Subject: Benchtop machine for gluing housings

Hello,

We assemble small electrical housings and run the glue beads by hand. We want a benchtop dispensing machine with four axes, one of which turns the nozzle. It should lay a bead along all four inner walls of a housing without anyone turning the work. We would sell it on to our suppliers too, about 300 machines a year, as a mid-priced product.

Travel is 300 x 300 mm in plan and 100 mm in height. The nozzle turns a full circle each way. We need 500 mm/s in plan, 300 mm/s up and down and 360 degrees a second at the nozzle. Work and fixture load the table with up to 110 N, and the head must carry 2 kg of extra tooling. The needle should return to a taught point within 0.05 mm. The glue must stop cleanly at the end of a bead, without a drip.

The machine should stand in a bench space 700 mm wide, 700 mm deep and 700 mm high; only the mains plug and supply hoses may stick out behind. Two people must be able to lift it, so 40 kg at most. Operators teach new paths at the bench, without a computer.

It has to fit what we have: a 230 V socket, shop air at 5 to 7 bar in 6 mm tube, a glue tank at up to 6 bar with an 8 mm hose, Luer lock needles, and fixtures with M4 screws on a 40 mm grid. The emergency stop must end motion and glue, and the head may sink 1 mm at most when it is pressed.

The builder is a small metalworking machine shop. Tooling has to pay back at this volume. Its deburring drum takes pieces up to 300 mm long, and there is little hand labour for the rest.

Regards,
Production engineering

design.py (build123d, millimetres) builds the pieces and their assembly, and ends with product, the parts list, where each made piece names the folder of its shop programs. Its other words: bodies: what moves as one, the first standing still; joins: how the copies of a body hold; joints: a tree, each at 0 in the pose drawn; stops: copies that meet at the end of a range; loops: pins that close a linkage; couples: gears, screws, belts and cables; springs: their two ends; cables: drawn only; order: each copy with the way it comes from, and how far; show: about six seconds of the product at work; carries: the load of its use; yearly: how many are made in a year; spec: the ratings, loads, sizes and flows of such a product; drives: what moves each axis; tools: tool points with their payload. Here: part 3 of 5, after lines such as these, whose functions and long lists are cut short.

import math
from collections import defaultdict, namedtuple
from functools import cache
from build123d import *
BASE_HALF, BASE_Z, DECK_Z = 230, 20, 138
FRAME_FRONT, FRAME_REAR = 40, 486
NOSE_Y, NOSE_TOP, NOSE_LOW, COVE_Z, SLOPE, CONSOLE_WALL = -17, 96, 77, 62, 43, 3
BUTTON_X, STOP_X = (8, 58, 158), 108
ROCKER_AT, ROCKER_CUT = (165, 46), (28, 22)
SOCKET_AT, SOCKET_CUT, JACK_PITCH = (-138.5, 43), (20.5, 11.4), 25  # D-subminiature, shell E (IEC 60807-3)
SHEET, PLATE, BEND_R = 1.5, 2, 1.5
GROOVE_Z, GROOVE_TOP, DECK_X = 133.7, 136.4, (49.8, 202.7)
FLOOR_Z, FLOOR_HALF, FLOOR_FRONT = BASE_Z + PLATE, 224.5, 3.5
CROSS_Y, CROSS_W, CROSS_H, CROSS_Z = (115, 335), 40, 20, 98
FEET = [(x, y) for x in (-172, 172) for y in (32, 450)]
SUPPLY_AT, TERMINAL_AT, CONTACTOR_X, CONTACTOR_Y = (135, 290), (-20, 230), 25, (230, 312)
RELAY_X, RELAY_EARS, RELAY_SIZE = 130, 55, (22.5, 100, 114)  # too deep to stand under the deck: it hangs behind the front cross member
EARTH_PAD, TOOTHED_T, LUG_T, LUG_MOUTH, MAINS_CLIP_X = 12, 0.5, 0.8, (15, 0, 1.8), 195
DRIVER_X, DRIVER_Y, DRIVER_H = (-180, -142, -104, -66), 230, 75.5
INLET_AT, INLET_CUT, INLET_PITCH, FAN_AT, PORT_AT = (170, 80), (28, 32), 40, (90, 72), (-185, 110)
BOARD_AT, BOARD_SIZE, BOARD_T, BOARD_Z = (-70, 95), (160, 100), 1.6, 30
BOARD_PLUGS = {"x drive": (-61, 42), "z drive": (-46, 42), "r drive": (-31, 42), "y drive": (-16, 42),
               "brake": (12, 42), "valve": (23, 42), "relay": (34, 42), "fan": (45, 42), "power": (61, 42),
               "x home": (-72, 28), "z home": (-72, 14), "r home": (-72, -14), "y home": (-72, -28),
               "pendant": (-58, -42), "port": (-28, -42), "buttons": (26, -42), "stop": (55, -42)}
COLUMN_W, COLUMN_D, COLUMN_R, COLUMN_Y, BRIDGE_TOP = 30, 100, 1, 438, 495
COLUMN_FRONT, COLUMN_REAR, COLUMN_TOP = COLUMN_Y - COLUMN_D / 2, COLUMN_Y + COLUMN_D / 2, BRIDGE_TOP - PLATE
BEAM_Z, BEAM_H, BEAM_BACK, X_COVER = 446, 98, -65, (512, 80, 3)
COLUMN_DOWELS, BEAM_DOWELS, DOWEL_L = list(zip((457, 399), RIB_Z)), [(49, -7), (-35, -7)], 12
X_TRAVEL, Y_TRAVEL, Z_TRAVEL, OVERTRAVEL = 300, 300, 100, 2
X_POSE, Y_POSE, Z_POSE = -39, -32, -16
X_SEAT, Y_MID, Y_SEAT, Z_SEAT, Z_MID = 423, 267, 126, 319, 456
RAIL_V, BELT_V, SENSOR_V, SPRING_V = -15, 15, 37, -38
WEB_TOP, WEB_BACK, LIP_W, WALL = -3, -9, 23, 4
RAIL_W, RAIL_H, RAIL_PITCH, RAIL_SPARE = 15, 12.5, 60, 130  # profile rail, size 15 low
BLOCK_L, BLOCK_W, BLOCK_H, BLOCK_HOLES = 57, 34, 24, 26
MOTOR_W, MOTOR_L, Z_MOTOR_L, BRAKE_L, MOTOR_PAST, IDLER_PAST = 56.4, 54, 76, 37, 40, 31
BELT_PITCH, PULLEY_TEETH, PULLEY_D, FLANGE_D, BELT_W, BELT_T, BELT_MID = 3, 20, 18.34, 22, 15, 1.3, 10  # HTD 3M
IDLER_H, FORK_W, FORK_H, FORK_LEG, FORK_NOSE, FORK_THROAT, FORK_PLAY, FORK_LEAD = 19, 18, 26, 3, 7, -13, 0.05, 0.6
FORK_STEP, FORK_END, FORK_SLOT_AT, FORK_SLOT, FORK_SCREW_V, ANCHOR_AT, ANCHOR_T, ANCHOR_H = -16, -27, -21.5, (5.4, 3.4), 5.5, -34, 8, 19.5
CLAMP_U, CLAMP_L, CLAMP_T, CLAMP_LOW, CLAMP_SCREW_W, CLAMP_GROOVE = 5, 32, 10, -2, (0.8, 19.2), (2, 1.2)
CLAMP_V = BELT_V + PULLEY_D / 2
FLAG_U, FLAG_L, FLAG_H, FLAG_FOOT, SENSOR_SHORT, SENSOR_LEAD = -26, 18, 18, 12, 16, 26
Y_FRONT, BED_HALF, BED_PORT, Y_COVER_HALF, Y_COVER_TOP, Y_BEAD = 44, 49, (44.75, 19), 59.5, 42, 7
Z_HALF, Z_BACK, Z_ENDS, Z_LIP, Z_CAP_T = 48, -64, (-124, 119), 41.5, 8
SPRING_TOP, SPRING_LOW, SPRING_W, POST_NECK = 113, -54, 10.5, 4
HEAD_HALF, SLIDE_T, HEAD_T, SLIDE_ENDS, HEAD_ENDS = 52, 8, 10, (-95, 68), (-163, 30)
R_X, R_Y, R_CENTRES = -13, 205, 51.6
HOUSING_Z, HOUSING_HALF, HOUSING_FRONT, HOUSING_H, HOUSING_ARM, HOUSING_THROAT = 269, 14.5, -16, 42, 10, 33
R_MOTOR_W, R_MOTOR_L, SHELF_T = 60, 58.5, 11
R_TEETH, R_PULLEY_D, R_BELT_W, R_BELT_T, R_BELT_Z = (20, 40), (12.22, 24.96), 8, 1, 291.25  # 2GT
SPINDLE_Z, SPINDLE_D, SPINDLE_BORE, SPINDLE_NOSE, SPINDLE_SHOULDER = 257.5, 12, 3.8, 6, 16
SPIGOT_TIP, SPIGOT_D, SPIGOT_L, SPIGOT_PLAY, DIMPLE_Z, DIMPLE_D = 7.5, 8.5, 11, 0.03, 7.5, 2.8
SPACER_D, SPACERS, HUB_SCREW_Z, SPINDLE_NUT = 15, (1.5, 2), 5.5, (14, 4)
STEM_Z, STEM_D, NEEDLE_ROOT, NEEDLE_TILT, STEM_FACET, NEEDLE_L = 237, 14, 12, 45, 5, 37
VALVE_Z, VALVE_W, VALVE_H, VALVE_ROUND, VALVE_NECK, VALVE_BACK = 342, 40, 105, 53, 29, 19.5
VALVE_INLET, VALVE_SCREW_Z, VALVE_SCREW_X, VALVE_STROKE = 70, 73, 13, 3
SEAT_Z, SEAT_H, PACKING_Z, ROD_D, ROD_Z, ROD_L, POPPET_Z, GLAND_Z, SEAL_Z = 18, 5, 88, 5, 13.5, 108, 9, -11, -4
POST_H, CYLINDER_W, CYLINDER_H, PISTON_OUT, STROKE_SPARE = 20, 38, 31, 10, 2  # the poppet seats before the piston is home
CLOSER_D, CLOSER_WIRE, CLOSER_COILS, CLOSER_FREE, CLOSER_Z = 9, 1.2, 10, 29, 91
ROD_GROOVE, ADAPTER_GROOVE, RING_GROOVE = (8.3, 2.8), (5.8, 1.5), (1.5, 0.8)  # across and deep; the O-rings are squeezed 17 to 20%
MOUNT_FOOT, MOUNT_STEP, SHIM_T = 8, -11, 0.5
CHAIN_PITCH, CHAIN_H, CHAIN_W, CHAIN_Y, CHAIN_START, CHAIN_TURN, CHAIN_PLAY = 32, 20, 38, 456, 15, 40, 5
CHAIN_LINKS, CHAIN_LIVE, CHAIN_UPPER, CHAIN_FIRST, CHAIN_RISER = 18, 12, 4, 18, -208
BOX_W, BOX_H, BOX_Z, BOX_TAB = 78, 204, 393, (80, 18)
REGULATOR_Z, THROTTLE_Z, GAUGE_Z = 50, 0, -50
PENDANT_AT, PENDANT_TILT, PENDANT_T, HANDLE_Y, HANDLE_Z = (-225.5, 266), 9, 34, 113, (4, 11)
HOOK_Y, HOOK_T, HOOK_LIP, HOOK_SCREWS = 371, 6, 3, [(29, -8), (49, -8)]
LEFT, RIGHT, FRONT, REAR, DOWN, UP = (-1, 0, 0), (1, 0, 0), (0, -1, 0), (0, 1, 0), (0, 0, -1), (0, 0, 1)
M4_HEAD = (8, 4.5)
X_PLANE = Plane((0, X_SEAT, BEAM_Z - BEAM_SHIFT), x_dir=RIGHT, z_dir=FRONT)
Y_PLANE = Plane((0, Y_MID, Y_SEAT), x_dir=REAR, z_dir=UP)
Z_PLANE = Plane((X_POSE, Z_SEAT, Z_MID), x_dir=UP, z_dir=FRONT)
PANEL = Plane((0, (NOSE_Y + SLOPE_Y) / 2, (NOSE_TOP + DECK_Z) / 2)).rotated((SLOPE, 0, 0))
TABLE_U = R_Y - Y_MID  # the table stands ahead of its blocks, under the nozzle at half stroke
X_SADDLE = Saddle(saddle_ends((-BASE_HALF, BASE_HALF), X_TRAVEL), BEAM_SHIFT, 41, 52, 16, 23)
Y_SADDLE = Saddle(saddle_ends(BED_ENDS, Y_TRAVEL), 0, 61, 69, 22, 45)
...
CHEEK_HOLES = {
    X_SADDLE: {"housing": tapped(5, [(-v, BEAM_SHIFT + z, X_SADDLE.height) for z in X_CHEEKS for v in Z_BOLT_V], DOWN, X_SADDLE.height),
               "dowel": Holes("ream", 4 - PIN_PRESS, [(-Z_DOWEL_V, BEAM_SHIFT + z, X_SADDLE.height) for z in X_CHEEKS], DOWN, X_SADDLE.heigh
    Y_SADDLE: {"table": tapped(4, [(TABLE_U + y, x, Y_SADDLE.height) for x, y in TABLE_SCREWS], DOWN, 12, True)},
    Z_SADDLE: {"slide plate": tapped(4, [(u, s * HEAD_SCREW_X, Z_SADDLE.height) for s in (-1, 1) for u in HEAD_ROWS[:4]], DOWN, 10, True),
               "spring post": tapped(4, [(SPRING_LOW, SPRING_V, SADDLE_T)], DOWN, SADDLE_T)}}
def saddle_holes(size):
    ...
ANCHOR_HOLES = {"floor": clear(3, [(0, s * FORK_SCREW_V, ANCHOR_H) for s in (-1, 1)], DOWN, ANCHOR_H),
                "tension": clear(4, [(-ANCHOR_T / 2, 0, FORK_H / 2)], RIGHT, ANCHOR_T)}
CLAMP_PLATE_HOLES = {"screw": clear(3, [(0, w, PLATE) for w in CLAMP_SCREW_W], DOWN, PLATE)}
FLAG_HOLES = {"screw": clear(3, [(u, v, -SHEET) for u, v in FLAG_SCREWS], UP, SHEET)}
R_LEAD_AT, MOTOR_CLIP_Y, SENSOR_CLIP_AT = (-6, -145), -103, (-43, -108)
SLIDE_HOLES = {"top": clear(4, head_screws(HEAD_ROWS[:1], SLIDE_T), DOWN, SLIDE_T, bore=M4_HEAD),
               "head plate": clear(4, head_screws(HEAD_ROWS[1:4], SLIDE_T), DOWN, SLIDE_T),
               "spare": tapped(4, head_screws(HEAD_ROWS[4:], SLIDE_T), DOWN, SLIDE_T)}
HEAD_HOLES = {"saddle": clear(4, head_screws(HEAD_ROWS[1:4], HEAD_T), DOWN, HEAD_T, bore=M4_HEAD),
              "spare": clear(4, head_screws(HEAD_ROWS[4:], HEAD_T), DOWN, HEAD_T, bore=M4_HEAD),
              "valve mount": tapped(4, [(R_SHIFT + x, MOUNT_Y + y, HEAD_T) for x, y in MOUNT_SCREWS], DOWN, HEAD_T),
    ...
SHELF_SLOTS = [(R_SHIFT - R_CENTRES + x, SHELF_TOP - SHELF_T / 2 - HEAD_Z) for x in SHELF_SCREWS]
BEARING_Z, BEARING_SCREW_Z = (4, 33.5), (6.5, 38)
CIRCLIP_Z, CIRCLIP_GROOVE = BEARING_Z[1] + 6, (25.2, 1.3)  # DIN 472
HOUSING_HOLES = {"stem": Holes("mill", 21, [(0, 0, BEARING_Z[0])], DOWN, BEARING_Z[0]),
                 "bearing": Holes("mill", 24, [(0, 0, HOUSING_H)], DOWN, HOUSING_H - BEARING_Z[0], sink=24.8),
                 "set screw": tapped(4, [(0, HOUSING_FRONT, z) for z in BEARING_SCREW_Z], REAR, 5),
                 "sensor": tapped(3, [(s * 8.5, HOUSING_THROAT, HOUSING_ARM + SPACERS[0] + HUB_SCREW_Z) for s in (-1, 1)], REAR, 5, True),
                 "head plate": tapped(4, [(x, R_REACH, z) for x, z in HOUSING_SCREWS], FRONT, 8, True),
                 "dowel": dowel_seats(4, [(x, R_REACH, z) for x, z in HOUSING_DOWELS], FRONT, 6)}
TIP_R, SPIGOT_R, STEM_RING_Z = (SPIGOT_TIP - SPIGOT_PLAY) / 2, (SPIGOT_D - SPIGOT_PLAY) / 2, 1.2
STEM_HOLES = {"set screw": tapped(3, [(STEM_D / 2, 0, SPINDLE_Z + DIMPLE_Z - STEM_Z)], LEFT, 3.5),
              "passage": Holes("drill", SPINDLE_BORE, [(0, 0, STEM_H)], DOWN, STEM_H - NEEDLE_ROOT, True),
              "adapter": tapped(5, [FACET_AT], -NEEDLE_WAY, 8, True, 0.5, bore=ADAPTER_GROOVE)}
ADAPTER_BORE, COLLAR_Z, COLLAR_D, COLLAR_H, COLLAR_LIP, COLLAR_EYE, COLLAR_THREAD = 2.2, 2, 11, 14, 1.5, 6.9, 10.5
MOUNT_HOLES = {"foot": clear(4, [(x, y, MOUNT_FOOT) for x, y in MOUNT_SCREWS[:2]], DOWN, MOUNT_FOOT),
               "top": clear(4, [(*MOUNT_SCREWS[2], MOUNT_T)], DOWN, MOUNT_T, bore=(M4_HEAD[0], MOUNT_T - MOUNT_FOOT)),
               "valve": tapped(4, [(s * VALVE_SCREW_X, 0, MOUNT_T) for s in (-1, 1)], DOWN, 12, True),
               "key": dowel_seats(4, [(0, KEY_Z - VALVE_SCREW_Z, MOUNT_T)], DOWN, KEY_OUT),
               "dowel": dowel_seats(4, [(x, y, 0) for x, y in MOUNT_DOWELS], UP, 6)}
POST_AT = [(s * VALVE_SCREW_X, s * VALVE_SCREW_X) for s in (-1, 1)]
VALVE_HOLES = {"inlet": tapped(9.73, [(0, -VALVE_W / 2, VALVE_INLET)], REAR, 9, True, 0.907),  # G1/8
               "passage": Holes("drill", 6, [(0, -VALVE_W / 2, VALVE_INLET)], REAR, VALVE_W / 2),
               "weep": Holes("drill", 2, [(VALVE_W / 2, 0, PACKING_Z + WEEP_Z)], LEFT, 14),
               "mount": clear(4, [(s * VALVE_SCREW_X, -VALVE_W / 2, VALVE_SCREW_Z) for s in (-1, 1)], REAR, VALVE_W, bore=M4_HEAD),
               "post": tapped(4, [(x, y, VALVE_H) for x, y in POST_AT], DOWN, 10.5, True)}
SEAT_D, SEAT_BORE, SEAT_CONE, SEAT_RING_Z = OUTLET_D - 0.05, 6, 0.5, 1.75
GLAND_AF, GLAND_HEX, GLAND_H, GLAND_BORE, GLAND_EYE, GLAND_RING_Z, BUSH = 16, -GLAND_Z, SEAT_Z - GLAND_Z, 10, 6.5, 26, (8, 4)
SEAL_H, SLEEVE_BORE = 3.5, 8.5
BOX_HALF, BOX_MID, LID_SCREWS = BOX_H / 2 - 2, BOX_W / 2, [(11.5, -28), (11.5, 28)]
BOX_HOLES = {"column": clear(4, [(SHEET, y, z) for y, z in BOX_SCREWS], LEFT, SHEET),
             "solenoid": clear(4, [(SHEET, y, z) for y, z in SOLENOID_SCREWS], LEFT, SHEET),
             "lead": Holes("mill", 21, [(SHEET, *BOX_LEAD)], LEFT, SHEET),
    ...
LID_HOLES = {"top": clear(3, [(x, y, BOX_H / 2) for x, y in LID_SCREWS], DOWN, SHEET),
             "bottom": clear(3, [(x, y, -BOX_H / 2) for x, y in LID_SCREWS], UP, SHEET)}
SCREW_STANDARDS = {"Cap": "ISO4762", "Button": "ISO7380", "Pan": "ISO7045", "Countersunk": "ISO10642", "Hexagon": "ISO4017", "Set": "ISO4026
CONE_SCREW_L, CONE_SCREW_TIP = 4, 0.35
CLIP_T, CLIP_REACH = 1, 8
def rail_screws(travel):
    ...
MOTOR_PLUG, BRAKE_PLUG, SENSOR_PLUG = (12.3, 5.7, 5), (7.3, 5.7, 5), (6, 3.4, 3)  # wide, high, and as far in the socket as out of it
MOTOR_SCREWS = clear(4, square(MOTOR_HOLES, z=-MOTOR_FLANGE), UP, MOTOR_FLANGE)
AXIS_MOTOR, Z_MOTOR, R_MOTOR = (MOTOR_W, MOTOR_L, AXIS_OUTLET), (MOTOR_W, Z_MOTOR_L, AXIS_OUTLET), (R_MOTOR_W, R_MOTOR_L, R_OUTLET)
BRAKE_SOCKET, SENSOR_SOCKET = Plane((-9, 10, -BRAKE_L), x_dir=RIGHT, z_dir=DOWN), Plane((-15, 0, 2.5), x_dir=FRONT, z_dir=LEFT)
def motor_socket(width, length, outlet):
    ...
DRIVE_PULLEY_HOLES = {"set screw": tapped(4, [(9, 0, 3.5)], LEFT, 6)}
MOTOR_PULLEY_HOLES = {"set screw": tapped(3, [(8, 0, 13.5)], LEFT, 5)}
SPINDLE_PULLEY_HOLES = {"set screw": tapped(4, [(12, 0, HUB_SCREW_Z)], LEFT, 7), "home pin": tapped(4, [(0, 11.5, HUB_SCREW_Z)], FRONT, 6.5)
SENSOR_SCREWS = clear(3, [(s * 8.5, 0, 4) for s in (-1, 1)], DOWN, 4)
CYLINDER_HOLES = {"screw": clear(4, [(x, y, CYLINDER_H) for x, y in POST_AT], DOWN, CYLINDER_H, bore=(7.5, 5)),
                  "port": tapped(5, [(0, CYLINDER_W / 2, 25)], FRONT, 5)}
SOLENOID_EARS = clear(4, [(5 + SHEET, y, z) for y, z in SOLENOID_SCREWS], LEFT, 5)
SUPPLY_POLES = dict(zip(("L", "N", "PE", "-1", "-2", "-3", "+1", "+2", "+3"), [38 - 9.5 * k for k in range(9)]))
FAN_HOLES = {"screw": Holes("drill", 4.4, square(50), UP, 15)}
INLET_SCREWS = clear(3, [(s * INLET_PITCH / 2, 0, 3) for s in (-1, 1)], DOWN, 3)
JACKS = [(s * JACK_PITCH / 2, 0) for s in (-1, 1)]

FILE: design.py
@cache
def make_jack_post():
    with BuildPart() as post:
        hexagon(4.8, 0, 5)
        disc(3, -5, 0)
        disc(3, 0.8, 5, Mode.SUBTRACT)
    return post.part


PLUG_L = 44


@cache
def make_d_plug():
    with BuildPart() as plug:
        prism(oblong(-17, 17, -7.5, 7.5, 3), Plane.XY, 0, 8)
        with BuildSketch(Plane.XY.offset(8), Plane.XY.offset(19)):
            RectangleRounded(20, 14, 3)
        with BuildSketch(Plane.XY.offset(25)):
            RectangleRounded(12, 11, 4)
        loft(ruled=True)
        disc(8, 25, PLUG_L)
        for k in range(5):
            disc(11 - 0.4 * k, 26.5 + 3.5 * k, 28.7 + 3.5 * k)
        rods(6.5, [(x, y, 8) for x, y in JACKS], UP, 24)
        rods(3, [(x, y, 0) for x, y in JACKS], DOWN, 3)
        with Locations(*[(x, y, 32) for x, y in JACKS]), PolarLocations(0, 2, angular_range=180):
            Box(4.5, 1, 3, mode=Mode.SUBTRACT)
    return plug.part


KEY_PITCH, SCREEN, SCREEN_Y, PENDANT_END = 15.3, (70, 48), 61.5, -100
KEY_ROWS = [22 - 13.5 * k for k in range(4)] + [-32 - 11.2 * k for k in range(4)]  # jog keys, number keys
PENDANT_HOLES = {"plug": tapped(3, [(x, PENDANT_END, PENDANT_T / 2) for x, _ in JACKS], REAR, 5)}


@cache
def make_pendant_case():
    with BuildPart() as case:
        prism(both_sides([(22, PENDANT_END, 40), (40, -97, 8), (41, -9, 40), (59, 17, 30), (55.5, 96, 8), (0, 103, 200)]), Plane.XY, 0, PENDANT_T)
        fillet(case.edges().filter_by(Plane.XY), 6)
        for depth in (0, 2):  # the screen's bevelled surround
            with BuildSketch(Plane.XY.offset(PENDANT_T - depth)), Locations((0, SCREEN_Y)):
                RectangleRounded(SCREEN[0] + 4 - 2 * depth, SCREEN[1] + 4 - 2 * depth, 4 - depth)
        loft(ruled=True, mode=Mode.SUBTRACT)
        prism(oblong(-32, 32, KEY_ROWS[-1] - 7.5, KEY_ROWS[0] + 7.5, 3), Plane.XY, PENDANT_T - 2, PENDANT_T, Mode.SUBTRACT)
        cut_holes(PENDANT_HOLES)
    return case.part


@cache
def make_pendant_screen():
    with BuildPart() as screen:
        with BuildSketch():
            RectangleRounded(SCREEN[0] - 0.4, SCREEN[1] - 0.4, 2)
        extrude(amount=1)
    return screen.part


@cache
def make_pendant_key(width):
    with BuildPart() as key:
        with BuildSketch():
            RectangleRounded(width, 10, 2)
        extrude(amount=3)
    return key.part


@cache
def make_pendant_handle():
    with BuildPart() as handle:
        prism(both_sides([(30, HANDLE_Y + 6, 7), (34, 97), (27.5, 97), (25.5, HANDLE_Y, 2)]), Plane.XY, *HANDLE_Z)
        add(make_pendant_case(), mode=Mode.SUBTRACT)
    return handle.part


# ---------------------------------------------------------------- layout, in the order of assembly
PLACES, BODIES, JOINS, SCREWS = defaultdict(list), defaultdict(list, frame=[]), [], {}
JOINTS, STOPS, COUPLES, DRIVES = [], [], [], []


def put(piece, body, *places):
    """Places copies of a piece on a body, and gives their names."""
    names = [f"{piece}-{len(PLACES[piece]) + k + 1}" for k in range(len(places))]
    PLACES[piece] += [p.location if isinstance(p, Plane) else p for p in places]
    BODIES[body] += names
    return names


def joined(copies, to, how):
    JOINS.extend([copy, to[0], how] for copy in copies)
    return copies


def on(plane, x=0, y=0, z=0, up=UP, across=None):
    """A plane at a point of another; up and across are its z and x in that one."""
    across = across or (RIGHT if abs(Vector(up).X) < 0.5 else REAR)
    return Plane(plane.from_local_coords((x, y, z)), x_dir=toward(plane, across), z_dir=toward(plane, up))


def toward(plane, way):
    return plane.from_local_coords(tuple(way)) - plane.origin


def step(copies, way=None, travel=60):
    return {"put": copies, "from": list(way), "travel": travel} if way else {"put": copies}


def group(name, steps, way, travel):
    return [{"group": name, "steps": steps}, step([f"@{name}"], way, travel)]


def seats(plane, row, sunk=0):
    """Where heads bear in a row of holes."""
    deep = sunk + (row.bore[1] if row.bore else 0)
    return [on(plane, *(Vector(p) + Vector(row.along) * deep), up=-Vector(row.along)) for p in row.at]


def far_side(row):
    return row._replace(at=[Vector(p) + Vector(row.along) * row.depth for p in row.at], along=-Vector(row.along))


def screws(kind, d, length, body, plane, row, sunk=0):
    """Those in the drives and on what moves go in with thread locker."""
    piece = f"{kind} screw M{d}x{length}"
    SCREWS[piece] = {"bought": f"{SCREW_STANDARDS[kind]} M{d}x{length}", "finish": "blackened steel" if kind == "Set" or d == 6 else "stainless steel"}
    return step(put(piece, body, *seats(plane, row, sunk)), -toward(plane, row.along), length + 1)


def joint(name, kind, fixed, moving, at, axis, **more):
    JOINTS.append({"name": name, "type": kind, "on": fixed, "moves": moving, "at": list(at), "axis": list(axis), **more})


def bearing(name, inner_body, outer_body, place):
    return put(f"{name} inner ring", inner_body, place), put(f"{name} outer ring", outer_body, place)


def dowels(piece, body, part, plane, row):
    return step(joined(put(piece, body, *seats(plane, row, row.depth)), part, "press"), -toward(plane, row.along), DOWEL_L)


PLUGS, LEADS = {"Motor plug": MOTOR_PLUG, "Brake plug": BRAKE_PLUG, "Sensor plug": SENSOR_PLUG}, {}


def plug_in(lead, piece, body, unit, plane, socket):
    """Puts a lead's plug into a unit's socket, and keeps the point where the lead leaves it."""
    place = on(plane, *socket.origin, up=socket.z_dir, across=tuple(socket.x_dir))
    LEADS[lead] = on(place, z=PLUGS[piece][2]).origin
    return step(joined(put(piece, body, place), unit, "snap"), place.z_dir, PLUGS[piece][2] + 1)

def linear_drive(axis, plane, travel, pose, fixed, moving, holes):
    """Rail, motor, idler, belt, clamp and sensor in one of the channels."""
    size, rotor, idler = "Long" if travel == X_TRAVEL else "Short", f"{axis} motor", f"{axis} idler"
    along, across, out = plane.x_dir, plane.y_dir, plane.z_dir
    rail_at, motor_at = on(plane, 0, RAIL_V), on(plane, travel / 2 + MOTOR_PAST, BELT_V, WEB_BACK)
    fork_at, clamp_at = on(plane, -travel / 2 - IDLER_PAST, BELT_V, WEB_TOP), on(plane, pose + CLAMP_U, CLAMP_V)
    pulley_at, wheel_at, anchor_at = on(motor_at, z=2.5), on(fork_at, z=FORK_LEG + 0.5), on(fork_at, ANCHOR_AT)
    sensor_at, plate_at = on(plane, travel / 2 - SENSOR_SHORT, SENSOR_V, WEB_TOP), on(clamp_at, 0, BELT_T, up=REAR, across=LEFT)

    rail = put(f"{size} rail", fixed, rail_at)
    blocks = put("Guide block", moving, *[on(rail_at, pose + s * BLOCK_L / 2) for s in (-1, 1)])
    # On a pitch radius of 9.55. Z: 1.9 N m holding and 1.2 at 300 rpm, twice what the laden head asks. X and Y: 1.2 N m, and 0.55 at 500 rpm
    if axis == "z":
        stepper, case_at, rating = Z_MOTOR, on(motor_at, across=REAR), {"rated": 125, "peak": 198, "speed": 300, "brake": True}
        brake_at = on(motor_at, z=-Z_MOTOR_L)
        motor = put("Z motor", fixed, case_at) + put("Z rotor", rotor, motor_at) + put("Z brake", fixed, brake_at)
        plugs = [plug_in("brake", "Brake plug", fixed, motor[2:], brake_at, BRAKE_SOCKET)]
    else:
        stepper, case_at, rating = AXIS_MOTOR, motor_at, {"rated": 58, "peak": 125, "speed": 500, "brake": False}
        motor, plugs = put("Axis motor", fixed, case_at) + put("Axis rotor", rotor, motor_at), []
    pulley, fork, sensor = put("Drive pulley", rotor, pulley_at), put("Idler fork", fixed, fork_at), put("Home sensor", fixed, sensor_at)
    wheel, sleeve = put("Idler", idler, wheel_at), put("Idler sleeve", fixed, on(fork_at, z=FORK_LEG))
    belt = put(f"{size} belt", fixed, on(fork_at, z=BELT_MID - BELT_W / 2 - WEB_TOP))
    clamp = put("Belt clamp", moving, clamp_at)
    loop = [step(fork), step(wheel + sleeve, along, 30), step(joined(put("Idler axle", fixed, fork_at), fork, "press"), out),
            {"put": belt, "in_place": "threaded"}, step(clamp, out), step(put("Clamp plate", moving, plate_at), across),
            screws("Button", 3, 10, moving, plate_at, CLAMP_PLATE_HOLES["screw"])]

    joint(axis, "slide", fixed, moving, on(rail_at, pose, 0, RAIL_H / 2).origin, along, range=slide_range(travel, pose))
    joint(rotor, "hinge", fixed, rotor, motor_at.origin, out)
    joint(idler, "hinge", fixed, idler, wheel_at.origin, out)
    COUPLES.append({"follows": rotor, "drive": axis, "ratio": -360 / (PULLEY_TEETH * BELT_PITCH), "between": pulley + clamp, "belt": belt[0]})
    COUPLES.append({"follows": idler, "drive": rotor, "between": wheel + pulley, "belt": belt[0]})
    DRIVES.append({"joint": axis, "by": motor[:2], **rating})
    return [step(rail, out), screws("Cap", 4, 14, fixed, rail_at, rail_screws(travel)),
            step(blocks[:1], along, travel + RAIL_SPARE), step(blocks[1:], along, travel + RAIL_SPARE),
            *group(rotor, [step(motor), step(pulley, out), screws("Set", 4, 5, rotor, pulley_at, DRIVE_PULLEY_HOLES["set screw"], 0.5)], -out, 100),
            screws("Cap", 4, 10, fixed, motor_at, MOTOR_SCREWS), *group(idler, loop, out, 60),
            step(put("Tension anchor", fixed, anchor_at), out), screws("Cap", 3, 25, fixed, plane, holes["tensioner"], -ANCHOR_H),
            screws("Hexagon", 4, 20, fixed, anchor_at, ANCHOR_HOLES["tension"]),  # set by spanner from the open side
            step(sensor, along, 120), screws("Button", 3, 8, fixed, sensor_at, SENSOR_SCREWS), *plugs,
            plug_in(rotor, "Motor plug", fixed, motor, case_at, motor_socket(*stepper)),
            plug_in(f"{axis} home", "Sensor plug", fixed, sensor, sensor_at, SENSOR_SOCKET)]


def slide_range(travel, pose):
    return [s * (travel / 2 + OVERTRAVEL) - pose for s in (-1, 1)]


def saddle(axis, size, plane, travel, pose, body, walls, more=()):
    """walls: the two copies that its buffers meet."""
    place, holes = on(plane, pose, 0, BLOCK_H), saddle_holes(size)
    flag_at = on(place, FLAG_U, SENSOR_V)
    buffers = [put("Buffer", body, *seats(place, holes[row])) for row in ("near buffer", "far buffer")]
    STOPS.extend({"joint": axis, "at": at, "between": [pair[0], wall]} for at, pair, wall in zip(slide_range(travel, pose), buffers, walls))
    return [*group(f"{axis} saddle", [step(put(f"{axis.upper()} saddle", body, place)), step(put("Home flag", body, flag_at), -plane.z_dir),
                                      screws("Button", 3, 8, body, flag_at, FLAG_HOLES["screw"]),
                                      step(buffers[0], -plane.x_dir, 20), step(buffers[1], plane.x_dir, 20), *more], plane.z_dir, 60),
            screws("Cap", 4, 10, body, place, SADDLE_HOLES["block"]), screws("Cap", 4, 10, body, place, SADDLE_HOLES["clamp"])]


def d_socket(piece, place):
    return [step(put(piece, "frame", place), place.z_dir), step(put("Jack post", "frame", *[on(place, x, y, 1) for x, y in JACKS]), place.z_dir)]


def clinch(size, body, sheet, plane, row):
    """Nuts on the far side of a row."""
    return step(joined(put(f"Clinch nut M{size}", body, *seats(plane, far_side(row))), sheet, "press"), toward(plane, row.along), 10)


LUGS = {}


def earth_point(sheet, plane, row, k=0, **lugs):
    """A stud on a pad that is kept bare; on it a toothed washer, named lugs that point the given ways, and a nut."""
    def level(height, across=None):
        return on(plane, *(Vector(row.at[k]) + Vector(row.along) * height), up=row.along, across=across)

    out, first = level(0).z_dir, row.depth + TOOTHED_T
    LUGS.update({name: level(first + n * LUG_T, way) for n, (name, way) in enumerate(lugs.items())})
    stack = [("Toothed washer", level(row.depth)), *[("Earth lug", LUGS[name]) for name in lugs], ("Earth nut", level(first + len(lugs) * LUG_T))]
    return [step(joined(put("Earth stud", "frame", level(0)), sheet, "press"), -out), *[step(put(piece, "frame", at), out, 15) for piece, at in stack]]


WORLD = Plane.XY
FLOOR_AT, REAR_AT = on(WORLD, z=BASE_Z), on(WORLD, 0, FRAME_REAR + SHEET, up=FRONT)
BOARD_PLANE = on(WORLD, *BOARD_AT, BOARD_Z)
SOCKET_PLANE, ROCKER_PLANE = (on(WORLD, x, 0, z, up=FRONT) for x, z in (SOCKET_AT, ROCKER_AT))
INLET_PLANE, PORT_PLANE = (on(REAR_AT, *at, up=DOWN, across=LEFT) for at in (INLET_AT, PORT_AT))
SIDE_AT = {s: on(WORLD, s * BASE_HALF) for s in (-1, 1)}
COLUMN_AT = {s: on(WORLD, s * BASE_HALF, COLUMN_Y) for s in (-1, 1)}
SIDES = {-1: "Left", 1: "Right"}
CROSS_AT = [on(WORLD, 0, y, CROSS_Z) for y in CROSS_Y]
RELAY_PLANE = on(CROSS_AT[0], RELAY_X, CROSS_W / 2, CROSS_H / 2, up=REAR, across=UP)
MAINS_CLIP_AT = [seats(at, CROSS_HOLES["mains clip"])[0] for at in CROSS_AT]


def build_base():
    floor = put("Floor", "frame", FLOOR_AT)
    electrics = [
        step(floor), step(joined(put("Clinch nut M5", "frame", *seats(FLOOR_AT, FLOOR_HOLES["foot"])), floor, "press"), UP),
        step(joined(put("Standoff", "frame", *seats(FLOOR_AT, FLOOR_HOLES["standoff"], PLATE)), floor, "press"), DOWN),
        clinch(4, "frame", floor, FLOOR_AT, FLOOR_HOLES["unit"]), *earth_point(floor, FLOOR_AT, FLOOR_HOLES["earth"], inlet=LEFT, supply=FRONT),
        *earth_point(floor, FLOOR_AT, FLOOR_HOLES["earth"], 1, to_console=FRONT), *earth_point(floor, FLOOR_AT, FLOOR_HOLES["earth"], 2, to_panel=REAR),
        *earth_point(floor, FLOOR_AT, FLOOR_HOLES["earth"], 3, to_left_deck=LEFT, to_right_deck=RIGHT),
        step(put("Foot", "frame", *[on(WORLD, *at) for at in FEET]), DOWN),
        screws("Button", 5, 16, "frame", FLOOR_AT, far_side(FLOOR_HOLES["foot"]), -10),
        step(put("Power supply", "frame", on(WORLD, *SUPPLY_AT, FLOOR_Z)), UP),
        screws("Button", 4, 5, "frame", FLOOR_AT, FLOOR_HOLES["supply"]),  # the supply takes 3 mm of screw at most
        step(put("Stepper driver", "frame", *[on(WORLD, x, DRIVER_Y, FLOOR_Z) for x in DRIVER_X]), UP),
        step(put("Contactor", "frame", *[on(WORLD, CONTACTOR_X, y, FLOOR_Z) for y in CONTACTOR_Y])
             + put("Terminal block", "frame", on(WORLD, *TERMINAL_AT, FLOOR_Z)), UP),
        screws("Button", 4, 8, "frame", FLOOR_AT, FLOOR_HOLES["unit"], -3),
        step(put("Controller board", "frame", BOARD_PLANE), UP), screws("Button", 3, 6, "frame", BOARD_PLANE, BOARD_HOLES["screw"])]
    members = []
    for name, at, clip_at in zip(("front member", "rear member"), CROSS_AT, MAINS_CLIP_AT):
        member = put("Cross member", "frame", at)
        members += group(name, [step(member), dowels("Dowel", "frame", member, at, CROSS_HOLES["dowel"]), step(put("Mains clip", "frame", clip_at), DOWN),
                                screws("Button", 3, 6, "frame", at, CROSS_HOLES["mains clip"], -CLIP_T)], RIGHT, 60)
    return [step(put("Left side rail", "frame", SIDE_AT[-1])), *members, step(put("Safety relay", "frame", RELAY_PLANE), REAR, 40),
            screws("Button", 4, 10, "frame", CROSS_AT[0], CROSS_HOLES["safety relay"], -3), step(put("Right side rail", "frame", SIDE_AT[1]), RIGHT),
            *[screws("Countersunk", 5, 16, "frame", SIDE_AT[s], side_rail_holes(s)["cross member"]) for s in SIDES],
            *[step(put("Loom grommet", "frame", *seats(SIDE_AT[s], far_side(side_rail_holes(s)["cable"]))), (-s, 0, 0), 20) for s in SIDES],
            *group("floor", electrics, DOWN, 100)]


def build_y_unit():
    steps = [step(put("Y bed", "frame", Y_PLANE)), *linear_drive("y", Y_PLANE, Y_TRAVEL, Y_POSE, "frame", "table", BED_HOLES)]
    return [*group("y unit", steps, UP, 100), screws("Cap", 5, 16, "frame", Y_PLANE, BED_HOLES["cross member"]),
            *saddle("y", Y_SADDLE, Y_PLANE, Y_TRAVEL, Y_POSE, "table", ("Y end plate-1", "Y end plate-2"))]


def close_base():
    buttons, stop, console = [on(PANEL, x) for x in BUTTON_X], on(PANEL, STOP_X), put("Console", "frame", WORLD)
    front = [step(console), step(put("Push button", "frame", *buttons), PANEL.z_dir),
             step(put("Button nut", "frame", *[on(at, z=-CONSOLE_WALL - 3) for at in buttons]), -PANEL.z_dir, 35),
             step(put("Stop switch", "frame", stop) + put("Stop mushroom", "frame", stop), PANEL.z_dir),
             step(put("Stop nut", "frame", on(stop, z=-CONSOLE_WALL - 3)), -PANEL.z_dir, 35),
             step(joined(put("Rocker switch", "frame", ROCKER_PLANE), console, "snap") + put("Rocker paddle", "frame", ROCKER_PLANE), FRONT),
             *d_socket("D socket", SOCKET_PLANE), *earth_point(console, WORLD, CONSOLE_HOLES["earth"], console=REAR)]
    panel, fan_at = put("Rear panel", "frame", REAR_AT), on(REAR_AT, *FAN_AT, SHEET)
    rear = [step(panel), clinch(3, "frame", panel, REAR_AT, REAR_HOLES["inlet"]), *earth_point(panel, REAR_AT, REAR_HOLES["earth"], panel=FRONT),
            step(put("Fan", "frame", fan_at), FRONT), screws("Button", 4, 25, "frame", REAR_AT, REAR_HOLES["fan"]),
            step(put("Fan nut", "frame", *seats(fan_at, far_side(FAN_HOLES["screw"]))), FRONT, 15), step(put("Mains inlet", "frame", INLET_PLANE), REAR),
            screws("Button", 3, 6, "frame", INLET_PLANE, INLET_SCREWS), *d_socket("Port socket", PORT_PLANE),
            step(put("Jack nut", "frame", *seats(REAR_AT, far_side(REAR_HOLES["jack post"]))), FRONT, 10)]
    steps = group("console", front, FRONT, 80)
    for s in SIDES:
        place = on(WORLD, s * (BASE_HALF - SHEET / 2) - SHEET / 2, up=RIGHT)
        row = END_PLATE_HOLES["screw"]
        steps += [step(put("Console end", "frame", place), (s, 0, 0)), screws("Button", 4, 10, "frame", place, row if s > 0 else far_side(row))]
    steps.append(screws("Button", 4, 8, "frame", FLOOR_AT, FLOOR_HOLES["frame"]))
    for name, place, row in (("left_deck", on(WORLD, -DECK_AT[0], DECK_AT[1], GROOVE_Z + PLATE, up=DOWN, across=LEFT), far_side(DECK_HOLES["earth"])),
                             ("right_deck", on(WORLD, *DECK_AT, GROOVE_Z), DECK_HOLES["earth"])):
        deck = put("Deck plate", "frame", place)
        steps += group(name, [step(deck), *earth_point(deck, place, row, **{name: FRONT})], REAR, 460)
    steps += [*group("rear panel", rear, REAR, 60), screws("Button", 4, 10, "frame", REAR_AT, REAR_HOLES["frame"])]
    ends = [on(WORLD, 0, Y_FRONT, Y_SEAT, up=FRONT), on(WORLD, 0, FRAME_REAR, Y_SEAT, up=REAR, across=LEFT)]
    for place in ends:
        steps += [step(put("Y end plate", "frame", place), place.z_dir), screws("Pan", 4, 10, "frame", place, Y_END_HOLES["bed"])]
    table_at = on(WORLD, 0, Y_MID + Y_POSE + TABLE_U, Y_SEAT + BLOCK_H + Y_SADDLE.height)
    return steps + [step(put("Y cover", "frame", Y_PLANE), UP), *[screws("Pan", 3, 8, "frame", place, Y_END_HOLES["cover"]) for place in ends],
                    step(put("Table", "table", table_at), UP), screws("Cap", 4, 16, "table", table_at, TABLE_HOLES["saddle"])]


def build_bridge():
    """Dowels square the bridge: the beam goes on to the left column, and the right column on to both beam and base."""
    beam = put("X beam", "frame", X_PLANE)
    unit = [step(beam), *[dowels("Dowel", "frame", beam, X_PLANE, BEAM_HOLES[row]) for row in ("left dowel", "right dowel")],
            *linear_drive("x", X_PLANE, X_TRAVEL, X_POSE, "frame", "carriage", BEAM_HOLES),
            *saddle("x", X_SADDLE, X_PLANE, X_TRAVEL, X_POSE, "carriage", ("Left column-1", "Right column-1")),
            step(put("Riser grommet", "frame", *seats(X_PLANE, BEAM_HOLES["riser"])), UP)]
    steps = []
    for s, name in SIDES.items():
        cap_at = on(COLUMN_AT[s], s * COLUMN_W / 2, 0, COLUMN_TOP)
        steps += [dowels("Column dowel", "frame", [f"{name} side rail-1"], SIDE_AT[s], side_rail_holes(s)["dowel"]),
                  step(put(f"{name} column", "frame", COLUMN_AT[s]), (s, 0, 0)),
                  screws("Cap", 6, 16, "frame", COLUMN_AT[s], far_side(column_holes(s)["base bolt"])),
                  *(group("x unit", unit, RIGHT, 60) if s < 0 else []),
                  screws("Cap", 5, 16, "frame", COLUMN_AT[s], far_side(column_holes(s)["beam bolt"])),
                  step(put("Column cap", "frame", cap_at), UP), screws("Button", 3, 8, "frame", cap_at, COLUMN_CAP_HOLES["screw"])]
    front_at, back_at = on(WORLD, 0, COLUMN_FRONT, BEAM_Z, up=FRONT), on(WORLD, 0, COLUMN_REAR, BEAM_Z, up=REAR, across=LEFT)
    return steps + [step(put("X cover", "frame", front_at), FRONT), screws("Pan", 4, 10, "frame", front_at, X_COVER_HOLES["screw"]),
                    step(put("Beam back", "frame", back_at), REAR), screws("Button", 4, 8, "frame", back_at, BEAM_BACK_HOLES["screw"])]


HOOD_AT = on(WORLD, X_POSE, HOOD_Y, HOOD_Z)
HEAD_LEAD_AT = on(Z_PLANE, *Z_HOLES["head cable"].at[0], up=REAR)
SPRING_ENDS = [on(Z_PLANE, u, SPRING_V, SPRING_W, up=RIGHT) for u in (Z_POSE + SPRING_LOW + SPRING_HOOK, SPRING_TOP - SPRING_HOOK)]


def build_z_unit():
    dowels = put("Dowel", "carriage", *seats(on(X_PLANE, X_POSE, 0, BLOCK_H), CHEEK_HOLES[X_SADDLE]["dowel"], 8))
    steps = [step(joined(dowels, ["X saddle-1"], "press"), FRONT), step(put("Z housing", "carriage", Z_PLANE), FRONT),
             screws("Cap", 5, 16, "carriage", Z_PLANE, far_side(Z_HOLES["carriage"])), step(put("Small grommet", "carriage", HEAD_LEAD_AT), LEFT),
             *linear_drive("z", Z_PLANE, Z_TRAVEL, Z_POSE, "carriage", "head", Z_HOLES),
             step(put("Spring post", "carriage", on(Z_PLANE, SPRING_TOP, SPRING_V, WEB_TOP)), FRONT)]
    post = put("Spring post", "head", on(Z_PLANE, Z_POSE + SPRING_LOW, SPRING_V, BLOCK_H, up=DOWN))
    steps += [step(put("Balance spring", "carriage", SPRING_ENDS[0]), FRONT),
              *saddle("z", Z_SADDLE, Z_PLANE, Z_TRAVEL, Z_POSE, "head", ("Z foot cap-1", "Z cap-1"), [step(post, REAR)])]
    for piece, u, way, across in zip(("Z foot cap", "Z cap"), Z_ENDS, (LEFT, RIGHT), (FRONT, REAR)):
        place = on(Z_PLANE, u, up=way, across=across)
        steps += [step(put(piece, "carriage", place), place.z_dir, 30), screws("Button", 3, 16, "carriage", place, Z_CAP_HOLES["housing"])]
    hood = put("Hood", "carriage", HOOD_AT)
    return steps + [step(put("Z cover", "carriage", Z_PLANE), FRONT), *[screws("Button", 3, 8, "carriage", Z_PLANE, row) for row in Z_COVER_HOLES.values()],
                    *group("hood", [step(hood), clinch(3, "carriage", hood, HOOD_AT, HOOD_HOLES["chain"])], UP, 90),
                    *[screws("Button", 3, 5, "carriage", HOOD_AT, HOOD_HOLES[s]) for s in ("left", "right")],
                    step(put("Large grommet", "carriage", *seats(HOOD_AT, HOOD_HOLES["cable"])), UP)]


def chain_planes():
    """Each link's place, from the carriage to the beam, and the fixed end's."""
    planes, at = [], Vector(CHAIN_START, CHAIN_Y, HOOD_Z + CHAIN_H / 2)
    for heading in chain_headings() + [180]:
        planes.append(Plane(at, x_dir=Vector(RIGHT).rotate(Axis.Y, heading), z_dir=Vector(UP).rotate(Axis.Y, heading)))
        at = at + planes[-1].x_dir * CHAIN_PITCH
    return planes


def chain_bends(roll=0):
    headings = chain_headings(roll)
    return [b - a for a, b in zip(headings, headings[1:CHAIN_LIVE + 1])]


LINK_AT = chain_planes()
# All links are hinged; the last six, which never leave the beam, count with the frame
LINK_BODY = [f"link {k + 1}" if k < CHAIN_LIVE else "frame" for k in range(CHAIN_LINKS)]
BEAM_CLIP_AT = [on(WORLD, x, COLUMN_REAR + SHEET, 475, up=REAR) for x in (110, 180)]


def build_chain():
    steps = [step(put("Chain fixed end", "frame", LINK_AT[-1]), UP), screws("Button", 3, 6, "frame", X_PLANE, BEAM_HOLES["chain"], -2.5),
             step(put("Chain moving end", "carriage", on(LINK_AT[0], -CHAIN_PITCH)), UP), screws("Button", 3, 6, "carriage", HOOD_AT, HOOD_HOLES["chain"], -2.5)]
    steps += [{"put": put("Chain link", body, place), "in_place": "opened"} for body, place in zip(LINK_BODY, LINK_AT)]
    for k in range(CHAIN_UPPER + 1, CHAIN_LIVE, 2):
        clip = put("Tube clip", LINK_BODY[k], on(LINK_AT[k], CHAIN_PITCH / 2, CHAIN_W / 2, up=REAR))
        steps.append(step(joined(clip, [f"Chain link-{k + 1}"], "glue"), REAR))
    steps.append(step(joined(put("Tube clip", "frame", *BEAM_CLIP_AT), ["Beam back-1"], "glue"), REAR))
    for k, bend in reversed(list(enumerate(chain_bends()))):
        sag = CHAIN_PLAY if k < CHAIN_UPPER else 0
        joint(f"chain {k + 1}", "hinge", LINK_BODY[k + 1], LINK_BODY[k], LINK_AT[k + 1].origin, FRONT, range=[-bend - sag, CHAIN_TURN + CHAIN_PLAY - bend], limp=True)
    return steps


SLIDE_AT = on(WORLD, X_POSE, SLIDE_Y, HEAD_Z, up=FRONT)
HEAD_AT, R_AXIS = on(SLIDE_AT, z=SLIDE_T), on(WORLD, R_X, R_Y)
HOUSING_AT, VALVE_AT, STEM_AT = on(R_AXIS, z=HOUSING_Z), on(R_AXIS, z=VALVE_Z), on(R_AXIS, z=STEM_Z)
R_MOTOR_AT = on(R_AXIS, -R_CENTRES, 0, SHELF_TOP, up=DOWN)
R_SENSOR_AT = on(HOUSING_AT, 0, HOUSING_THROAT, HOUSING_ARM + SPACERS[0] + HUB_SCREW_Z, up=FRONT)
MOTOR_CLIP_PLANE = on(HEAD_AT, *HEAD_HOLES["motor clip"].at[0], up=LEFT, across=REAR)
SENSOR_CLIP_PLANE = on(HEAD_AT, *SENSOR_CLIP_AT, up=DOWN, across=FRONT)
NEEDLE_AT = on(STEM_AT, *FACET_AT, up=NEEDLE_WAY)
CYLINDER_AT = on(VALVE_AT, z=VALVE_H + POST_H)
CLOSER_ENDS = [on(VALVE_AT, z=z) for z in (CLOSER_Z, CLOSER_Z + CLOSER_L)]
GLUE_ELBOW, AIR_ELBOW = (9.73, 7, 15, 31, 8), (5, 4, 11, 20, 6)
GLUE_ELBOW_AT = on(VALVE_AT, *VALVE_HOLES["inlet"].at[0], up=FRONT)
AIR_ELBOW_AT = on(CYLINDER_AT, *CYLINDER_HOLES["port"].at[0], up=REAR, across=Vector(LEFT).rotate(Axis.Y, 40))

def build_head():
    shelf_at, small_at = on(R_AXIS, -R_CENTRES, 0, SHELF_TOP - SHELF_T), on(R_AXIS, -R_CENTRES, 0, SHELF_TOP - 21)
    large_at = on(HOUSING_AT, z=HOUSING_ARM + SPACERS[0])
    plate, housing = put("Head plate", "head", HEAD_AT), put("Bearing housing", "head", HOUSING_AT)
    spindle, belt = put("Spindle", "nozzle", on(R_AXIS, z=SPINDLE_Z)), put("R belt", "head", on(R_AXIS, -R_CENTRES, 0, R_BELT_Z))
    races = [bearing("Spindle bearing", "nozzle", "head", on(HOUSING_AT, z=z)) for z in BEARING_Z]
    races = [inner + outer for inner, outer in races]  # push fits: with its nut off, the spindle draws out for a new belt
    motor = put("R motor", "head", R_MOTOR_AT) + put("R rotor", "r motor", R_MOTOR_AT)
    small, large = put("Motor pulley", "r motor", small_at), put("Spindle pulley", "nozzle", large_at)
    slots = clear(4, [(x, y, 0) for x, y in SHELF_SLOTS], UP, HEAD_T, bore=M4_HEAD)
    joint("r", "hinge", "head", "nozzle", large_at.origin, UP, range=[-360, 360])
    joint("r motor", "hinge", "head", "r motor", R_MOTOR_AT.origin, UP)
    COUPLES.append({"follows": "r motor", "drive": "r", "ratio": R_TEETH[1] / R_TEETH[0], "between": small + large, "belt": belt[0]})
    DRIVES.append({"joint": "r", "by": motor, "rated": 0.8, "peak": 1.4, "speed": 360})  # what the belt's teeth bear; the motor gives 2
    adapter, sensor = put("Luer adapter", "nozzle", NEEDLE_AT), put("Home sensor", "head", R_SENSOR_AT)
    sunk = STEM_D / 2 - (SPIGOT_R - DIMPLE_D / 2 + CONE_SCREW_TIP + CONE_SCREW_L)
    rotary = [
        step(housing), step(sensor, FRONT), screws("Button", 3, 8, "head", R_SENSOR_AT, SENSOR_SCREWS),
        step(races[0], UP), step(put("Lower spacer", "nozzle", on(HOUSING_AT, z=HOUSING_ARM)), UP),
        *group("spindle pulley", [step(large), step(put("Home pin", "nozzle", *seats(large_at, SPINDLE_PULLEY_HOLES["home pin"])), REAR)], FRONT, 60),
        {"put": belt, "in_place": "wound"},  # an endless belt, laid round the pulley before the spindle goes in
        step(put("Upper spacer", "nozzle", on(HOUSING_AT, z=BEARING_Z[1] - SPACERS[1])), UP), step(races[1], UP),
        step(joined(put("Circlip", "head", on(HOUSING_AT, z=CIRCLIP_Z, across=LEFT)), housing, "snap"), UP),
        step(spindle, UP), screws("Set", 4, 6, "nozzle", large_at, SPINDLE_PULLEY_HOLES["set screw"], 0.5),
        step(put("Spindle nut", "nozzle", on(HOUSING_AT, z=BEARING_Z[0] - SPINDLE_NUT[1])), DOWN),
        step(put("Bearing screw", "head", *seats(HOUSING_AT, HOUSING_HOLES["set screw"])), FRONT, 5),
        dowels("Dowel", "head", housing, HOUSING_AT, HOUSING_HOLES["dowel"]),
        step(plate, REAR), screws("Cap", 4, 12, "head", HEAD_AT, HEAD_HOLES["housing"]),
        step(put("Motor shelf", "head", shelf_at), FRONT, 100), screws("Cap", 4, 16, "head", HEAD_AT, slots),
        *group("r motor", [step(motor), step(small, DOWN), screws("Set", 3, 4, "r motor", small_at, MOTOR_PULLEY_HOLES["set screw"], 0.5)], UP, 200),
        screws("Cap", 4, 12, "head", R_MOTOR_AT, MOTOR_SCREWS),
        step(put("Motor cable clip", "head", MOTOR_CLIP_PLANE), LEFT), screws("Button", 3, 6, "head", HEAD_AT, HEAD_HOLES["motor clip"], -CLIP_T),
        step(put("Sensor cable clip", "head", SENSOR_CLIP_PLANE), REAR), screws("Button", 3, 6, "head", HEAD_AT, HEAD_HOLES["sensor clip"], -CLIP_T),
        plug_in("r motor", "Motor plug", "head", motor, R_MOTOR_AT, motor_socket(*R_MOTOR)),
        plug_in("r home", "Sensor plug", "head", sensor, R_SENSOR_AT, SENSOR_SOCKET),
        step(put("Stem O-ring", "nozzle", on(R_AXIS, z=SPINDLE_Z + STEM_RING_Z + RING_GROOVE[0] / 2)), DOWN), step(put("Nozzle stem", "nozzle", STEM_AT), DOWN),
        step(put("Stem screw", "nozzle", *seats(STEM_AT, STEM_HOLES["set screw"], sunk)), RIGHT, 5),
        *group("adapter", [step(adapter), step(put("Adapter O-ring", "nozzle", on(NEEDLE_AT, z=-ADAPTER_GROOVE[1] / 2)), -NEEDLE_WAY, 10)], NEEDLE_WAY, 30),
        step(joined(put("Needle", "nozzle", NEEDLE_AT), adapter, "press"), NEEDLE_WAY, 30),  # wedged on the cone by the collar
        step(put("Knurled collar", "nozzle", on(NEEDLE_AT, z=COLLAR_Z)), NEEDLE_WAY, 40)]
    return [step(put("Slide plate", "head", SLIDE_AT), FRONT), screws("Cap", 4, 12, "head", SLIDE_AT, SLIDE_HOLES["top"]),
            *group("rotary head", rotary, FRONT, 60), screws("Cap", 4, 20, "head", HEAD_AT, HEAD_HOLES["saddle"])]


def build_valve():
    mount_at, gland_at = on(VALVE_AT, 0, R_REACH - SHIM_T, VALVE_SCREW_Z, up=FRONT), on(VALVE_AT, z=GLAND_Z, across=FRONT)
    mount, gland = put("Valve mount", "head", mount_at), put("Swivel gland", "head", gland_at)
    rings = put("Outlet O-ring", "head", *[on(VALVE_AT, z=z + RING_GROOVE[0] / 2) for z in (SEAT_Z + SEAT_RING_Z, GLAND_Z + GLAND_RING_Z)])
    seat, poppet = put("Valve seat", "head", on(VALVE_AT, z=SEAT_Z)), put("Poppet", "valve rod", on(VALVE_AT, z=POPPET_Z))
    cylinder = put("Air cylinder", "head", CYLINDER_AT) + put("Piston", "valve rod", CYLINDER_AT)
    joint("valve", "slide", "head", "valve rod", CYLINDER_AT.origin, DOWN, range=[0, VALVE_STROKE])
    STOPS.extend([{"joint": "valve", "at": 0, "between": poppet + seat}, {"joint": "valve", "at": VALVE_STROKE, "between": cylinder[::-1]}])
    DRIVES.append({"joint": "valve", "by": cylinder, "rated": 130, "peak": 190, "speed": 100})  # 20 bore at 5 and 7 bar, less its own spring and seals
    rod = put("Valve rod", "valve rod", on(VALVE_AT, z=ROD_Z))
    valve = [step(put("Valve body", "head", VALVE_AT)), *group("seat", [step(seat), step(rings[:1], UP, 10)], DOWN, 60),
             *group("valve rod", [step(rod), step(joined(poppet, rod, "glue"), DOWN)], DOWN, 130),  # retaining compound in the poppet's thread
             step(put("Rod O-ring", "head", on(VALVE_AT, z=PACKING_Z - ROD_GROOVE[1] / 2)), UP), step(put("Packing nut", "head", on(VALVE_AT, z=PACKING_Z)), UP),
             step(put("Closing spring", "head", CLOSER_ENDS[0]), UP), step(put("Rod lock nut", "valve rod", on(VALVE_AT, z=LOCK_NUT_Z)), UP),
             step(put("Cylinder post", "head", *[on(VALVE_AT, x, y, VALVE_H) for x, y in POST_AT]), UP), step(cylinder, UP),
             screws("Cap", 4, 55, "head", CYLINDER_AT, CYLINDER_HOLES["screw"]),
             *group("gland", [step(gland), step(joined(put("Guide bush", "head", gland_at), gland, "press"), DOWN), step(rings[1:], UP, 10),
                              step(put("Rotary seal", "head", on(VALVE_AT, z=SEAL_Z)), UP),
                              step(put("Seal sleeve", "head", on(VALVE_AT, z=SEAL_Z + SEAL_H)), UP)], DOWN, 40),
             step(put("Glue elbow", "head", GLUE_ELBOW_AT), FRONT), step(put("Air elbow", "head", AIR_ELBOW_AT), REAR)]
    bracket = [step(mount), *[dowels("Dowel", "head", mount, mount_at, MOUNT_HOLES[row]) for row in ("key", "dowel")],
               step(put("Valve shim", "head", on(mount_at, z=-SHIM_T)), REAR)]
    return [*group("valve mount", bracket, FRONT, 60), *[screws("Cap", 4, 16, "head", mount_at, MOUNT_HOLES[row]) for row in ("foot", "top")],
            *group("valve", valve, UP, 270), screws("Cap", 4, 45, "head", VALVE_AT, VALVE_HOLES["mount"])]


BOX_AT = on(COLUMN_AT[1], COLUMN_W, 0, BOX_Z)
REGULATOR_AT, THROTTLE_AT, GAUGE_AT = (on(BOX_AT, BOX_MID, -COLUMN_D / 2, z, up=FRONT) for z in (REGULATOR_Z, THROTTLE_Z, GAUGE_Z))
BULKHEAD_AT = seats(BOX_AT, BOX_HOLES["bulkhead"])
PENDANT_PLANE = on(WORLD, PENDANT_AT[0], COLUMN_FRONT, PENDANT_AT[1], up=FRONT, across=Vector(RIGHT).rotate(Axis.Y, PENDANT_TILT))
PLUG_AT = [on(SOCKET_PLANE, z=6), on(PENDANT_PLANE, 0, PENDANT_END, PENDANT_T / 2, up=FRONT)]


def build_air_box():
    box = put("Air box", "frame", BOX_AT)
    case = put("Gauge", "frame", GAUGE_AT)
    dial = joined(put("Gauge dial", "frame", GAUGE_AT), case, "glue")
    pointer = joined(put("Gauge pointer", "frame", on(GAUGE_AT, across=(1, 1, 0))), case, "press")
    gauge = case + dial + pointer + joined(put("Gauge window", "frame", GAUGE_AT), case, "glue")
    panel = [step(box), *[step(joined(put("Clinch nut M3", "frame", *seats(BOX_AT, BOX_HOLES[row])), box, "press"), way, 10)
                          for row, way in (("top", DOWN), ("bottom", UP))],
             step(put("Regulator", "frame", REGULATOR_AT), REAR, 38), step(put("Lock ring", "frame", REGULATOR_AT), FRONT),
             step(put("Throttle", "frame", THROTTLE_AT), REAR, 25), step(put("Panel nut", "frame", THROTTLE_AT), FRONT),
             step(gauge, FRONT), step(put("Gauge nut", "frame", on(GAUGE_AT, z=-SHEET - 5)), REAR, 35),
             step(put("Bulkhead union", "frame", *BULKHEAD_AT), REAR), step(put("Panel nut", "frame", *[on(at, z=-SHEET - 3) for at in BULKHEAD_AT]), FRONT, 20)]
    return [step(put("Small grommet", "frame", *seats(COLUMN_AT[1], column_holes(1)["solenoid lead"])), RIGHT),
            *group("air box", panel, RIGHT, 60), screws("Button", 4, 6, "frame", BOX_AT, BOX_HOLES["column"]),
            step(put("Solenoid valve", "frame", BOX_AT), RIGHT, 90), screws("Cap", 4, 12, "frame", BOX_AT, SOLENOID_EARS),
            step(put("Air box lid", "frame", BOX_AT), RIGHT, 90), *[screws("Button", 3, 6, "frame", BOX_AT, row) for row in LID_HOLES.values()]]


def hang_pendant():
    hook_at, face = on(WORLD, -BASE_HALF, HOOK_Y, HOOK_Z, up=RIGHT), on(PENDANT_PLANE, z=PENDANT_T - 2)
    hook = put("Pendant hook", "frame", hook_at)
    keys = [on(face, (i - 1.5) * KEY_PITCH, y) for j, y in enumerate(KEY_ROWS) for i in range(4) if j or i in (0, 3)]
    pendant = (put("Pendant case", "pendant", PENDANT_PLANE) + put("Pendant handle", "pendant", PENDANT_PLANE) + put("Pendant key", "pendant", *keys)
               + put("Pendant enter key", "pendant", on(face, 0, KEY_ROWS[0])) + put("Pendant screen", "pendant", on(face, 0, SCREEN_Y)))
    off = Vector(FRONT).rotate(Axis.X, -28)
    joint("unhook", "slide", "frame", "pendant", hook_at.origin, off, range=[0, 300], loose=True)
    return [step(hook, RIGHT, 20), screws("Button", 4, 12, "frame", hook_at, HOOK_HOLES["screw"]), step(pendant, off),
            *[step(put("D plug", body, place), place.z_dir, 8) for body, place in zip(("frame", "pendant"), PLUG_AT)]]


ORDER = [*build_base(), *build_y_unit(), *close_base(), *build_bridge(), *build_z_unit(), *build_chain(), *build_head(), *build_valve(),
         *build_air_box(), *hang_pendant()]

CABLES = []
MOTOR_CABLE, SIGNAL_CABLE, WIRE, THIN_WIRE, AIR_TUBE, BOX_TUBE = 5, 3, 2.4, 1.6, 6, 4


def way(body, d, *corners, bend=3.3):
    """Points and directions along straight runs, whose corners are rounded to so many diameters."""
    points = [Vector(c) for c in corners]
    runs = [(b - a).normalized() for a, b in zip(points, points[1:])]
    through = [(points[0], runs[0])]
    for corner, before, after in zip(points[1:], runs, runs[1:]):
        leg = bend * d * math.tan(math.radians(before.get_angle(after)) / 2)
        if (corner - before * leg - through[-1][0]).dot(before) > 1:
            through.append((corner - before * leg, before))
        through.append((corner + after * leg, after))
    if (points[-1] - through[-1][0]).dot(runs[-1]) < 1:
        through.pop()
    return [[body, list(p), list(v)] for p, v in through + [(points[-1], runs[-1])]]


def runs(start, *moves):
    """Corners from a start and moves such as {"z": 60}, each of which sets one to three coordinates."""
    corners = [dict(zip("xyz", start))]
    for move in moves:
        corners.append(corners[-1] | move)
    return [tuple(corner.values()) for corner in corners]


def spot(body, at, direction):
    return [[body, list(at), list(Vector(direction).normalized())]]


def cable(d, finish, *ways):
    CABLES.append({"d": d, "finish": finish, "through": [point for part in ways for point in part]})


def fixed_cable(d, colour, start, *moves):
    cable(d, f"{colour} plastic", way("frame", d, *runs(start, *moves)))


def twin_lead(start, *moves):
    """A red and a black wire side by side."""
    for side, colour in ((1, "red"), (-1, "black")):
        cable(THIN_WIRE, f"{colour} plastic", way("frame", THIN_WIRE, *[Vector(p) + Vector(1, 1, 1) * 0.6 * side for p in runs(start, *moves)], bend=5))


def arch(d, colour, start, end, height, *moves):
    """A lead between two terminals that face up."""
    fixed_cable(d, colour, start, {"z": height}, *moves, {"x": end[0], "y": end[1]}, {"z": end[2]})


def plug(name):
    return tuple(on(BOARD_PLANE, *BOARD_PLUGS[name], BOARD_T + 1).origin)


def pole(name):
    return SUPPLY_AT[0] + SUPPLY_POLES[name], SUPPLY_AT[1] - 100, FLOOR_Z + 20


def contactor_pole(k, i, j):
    return CONTACTOR_X + 12 * i, CONTACTOR_Y[k] + 21 * j, FLOOR_Z + 40


def relay_port(k):
    """On the safety relay's left end."""
    return tuple(on(RELAY_PLANE, 0, -RELAY_SIZE[1] / 2, 79 + 8 * k).origin)


def terminal(side, k):
    return TERMINAL_AT[0] + 6 * side, TERMINAL_AT[1] + 12.8 * (k - 2), FLOOR_Z + 18


def wire_mains():
    clip = in_clip(MAINS_CLIP_AT[0], MOTOR_CABLE)
    for s, colour, name in ((1, "brown", "L"), (-1, "blue", "N")):
        feed, load = (on(ROCKER_PLANE, x, 5.5 * s, -28).origin for x in (6, -6))
        inlet = on(INLET_PLANE, -7 * s, 6 * s + 3, -45).origin
        fixed_cable(WIRE, colour, inlet, {"y": 425 + 2 * s}, {"x": clip.X + s * WIRE / 2, "z": clip.Z}, {"y": clip.Y - 13 - 2 * s},
                    {"x": feed.X, "y": 48, "z": feed.Z}, {"y": feed.Y})
        fixed_cable(WIRE, colour, pole(name), {"z": 62}, {"y": 160}, {"x": load.X, "y": 100, "z": load.Z}, {"y": load.Y})
    lug = {name: on(place, *LUG_MOUTH).origin for name, place in LUGS.items()}
    fixed_cable(WIRE, "green", on(INLET_PLANE, 0, -11, -45).origin, {"y": lug["inlet"].Y}, {"z": lug["inlet"].Z}, {"x": lug["inlet"].X})
    fixed_cable(WIRE, "green", pole("PE"), {"z": 62}, {"x": lug["supply"].X, "y": 260}, {"y": 290}, {"y": 360, "z": lug["supply"].Z}, {"y": lug["supply"].Y})
    fixed_cable(WIRE, "green", lug["to_console"], {"y": 62}, {"y": 44, "z": lug["console"].Z}, {"y": lug["console"].Y})
    fixed_cable(WIRE, "green", lug["to_panel"], {"y": lug["panel"].Y}, {"z": lug["panel"].Z})
    for deck in ("left_deck", "right_deck"):
        end = lug[f"to_{deck}"]
        fixed_cable(WIRE, "green", lug[deck], {"y": end.Y}, {"z": end.Z}, {"x": end.X})
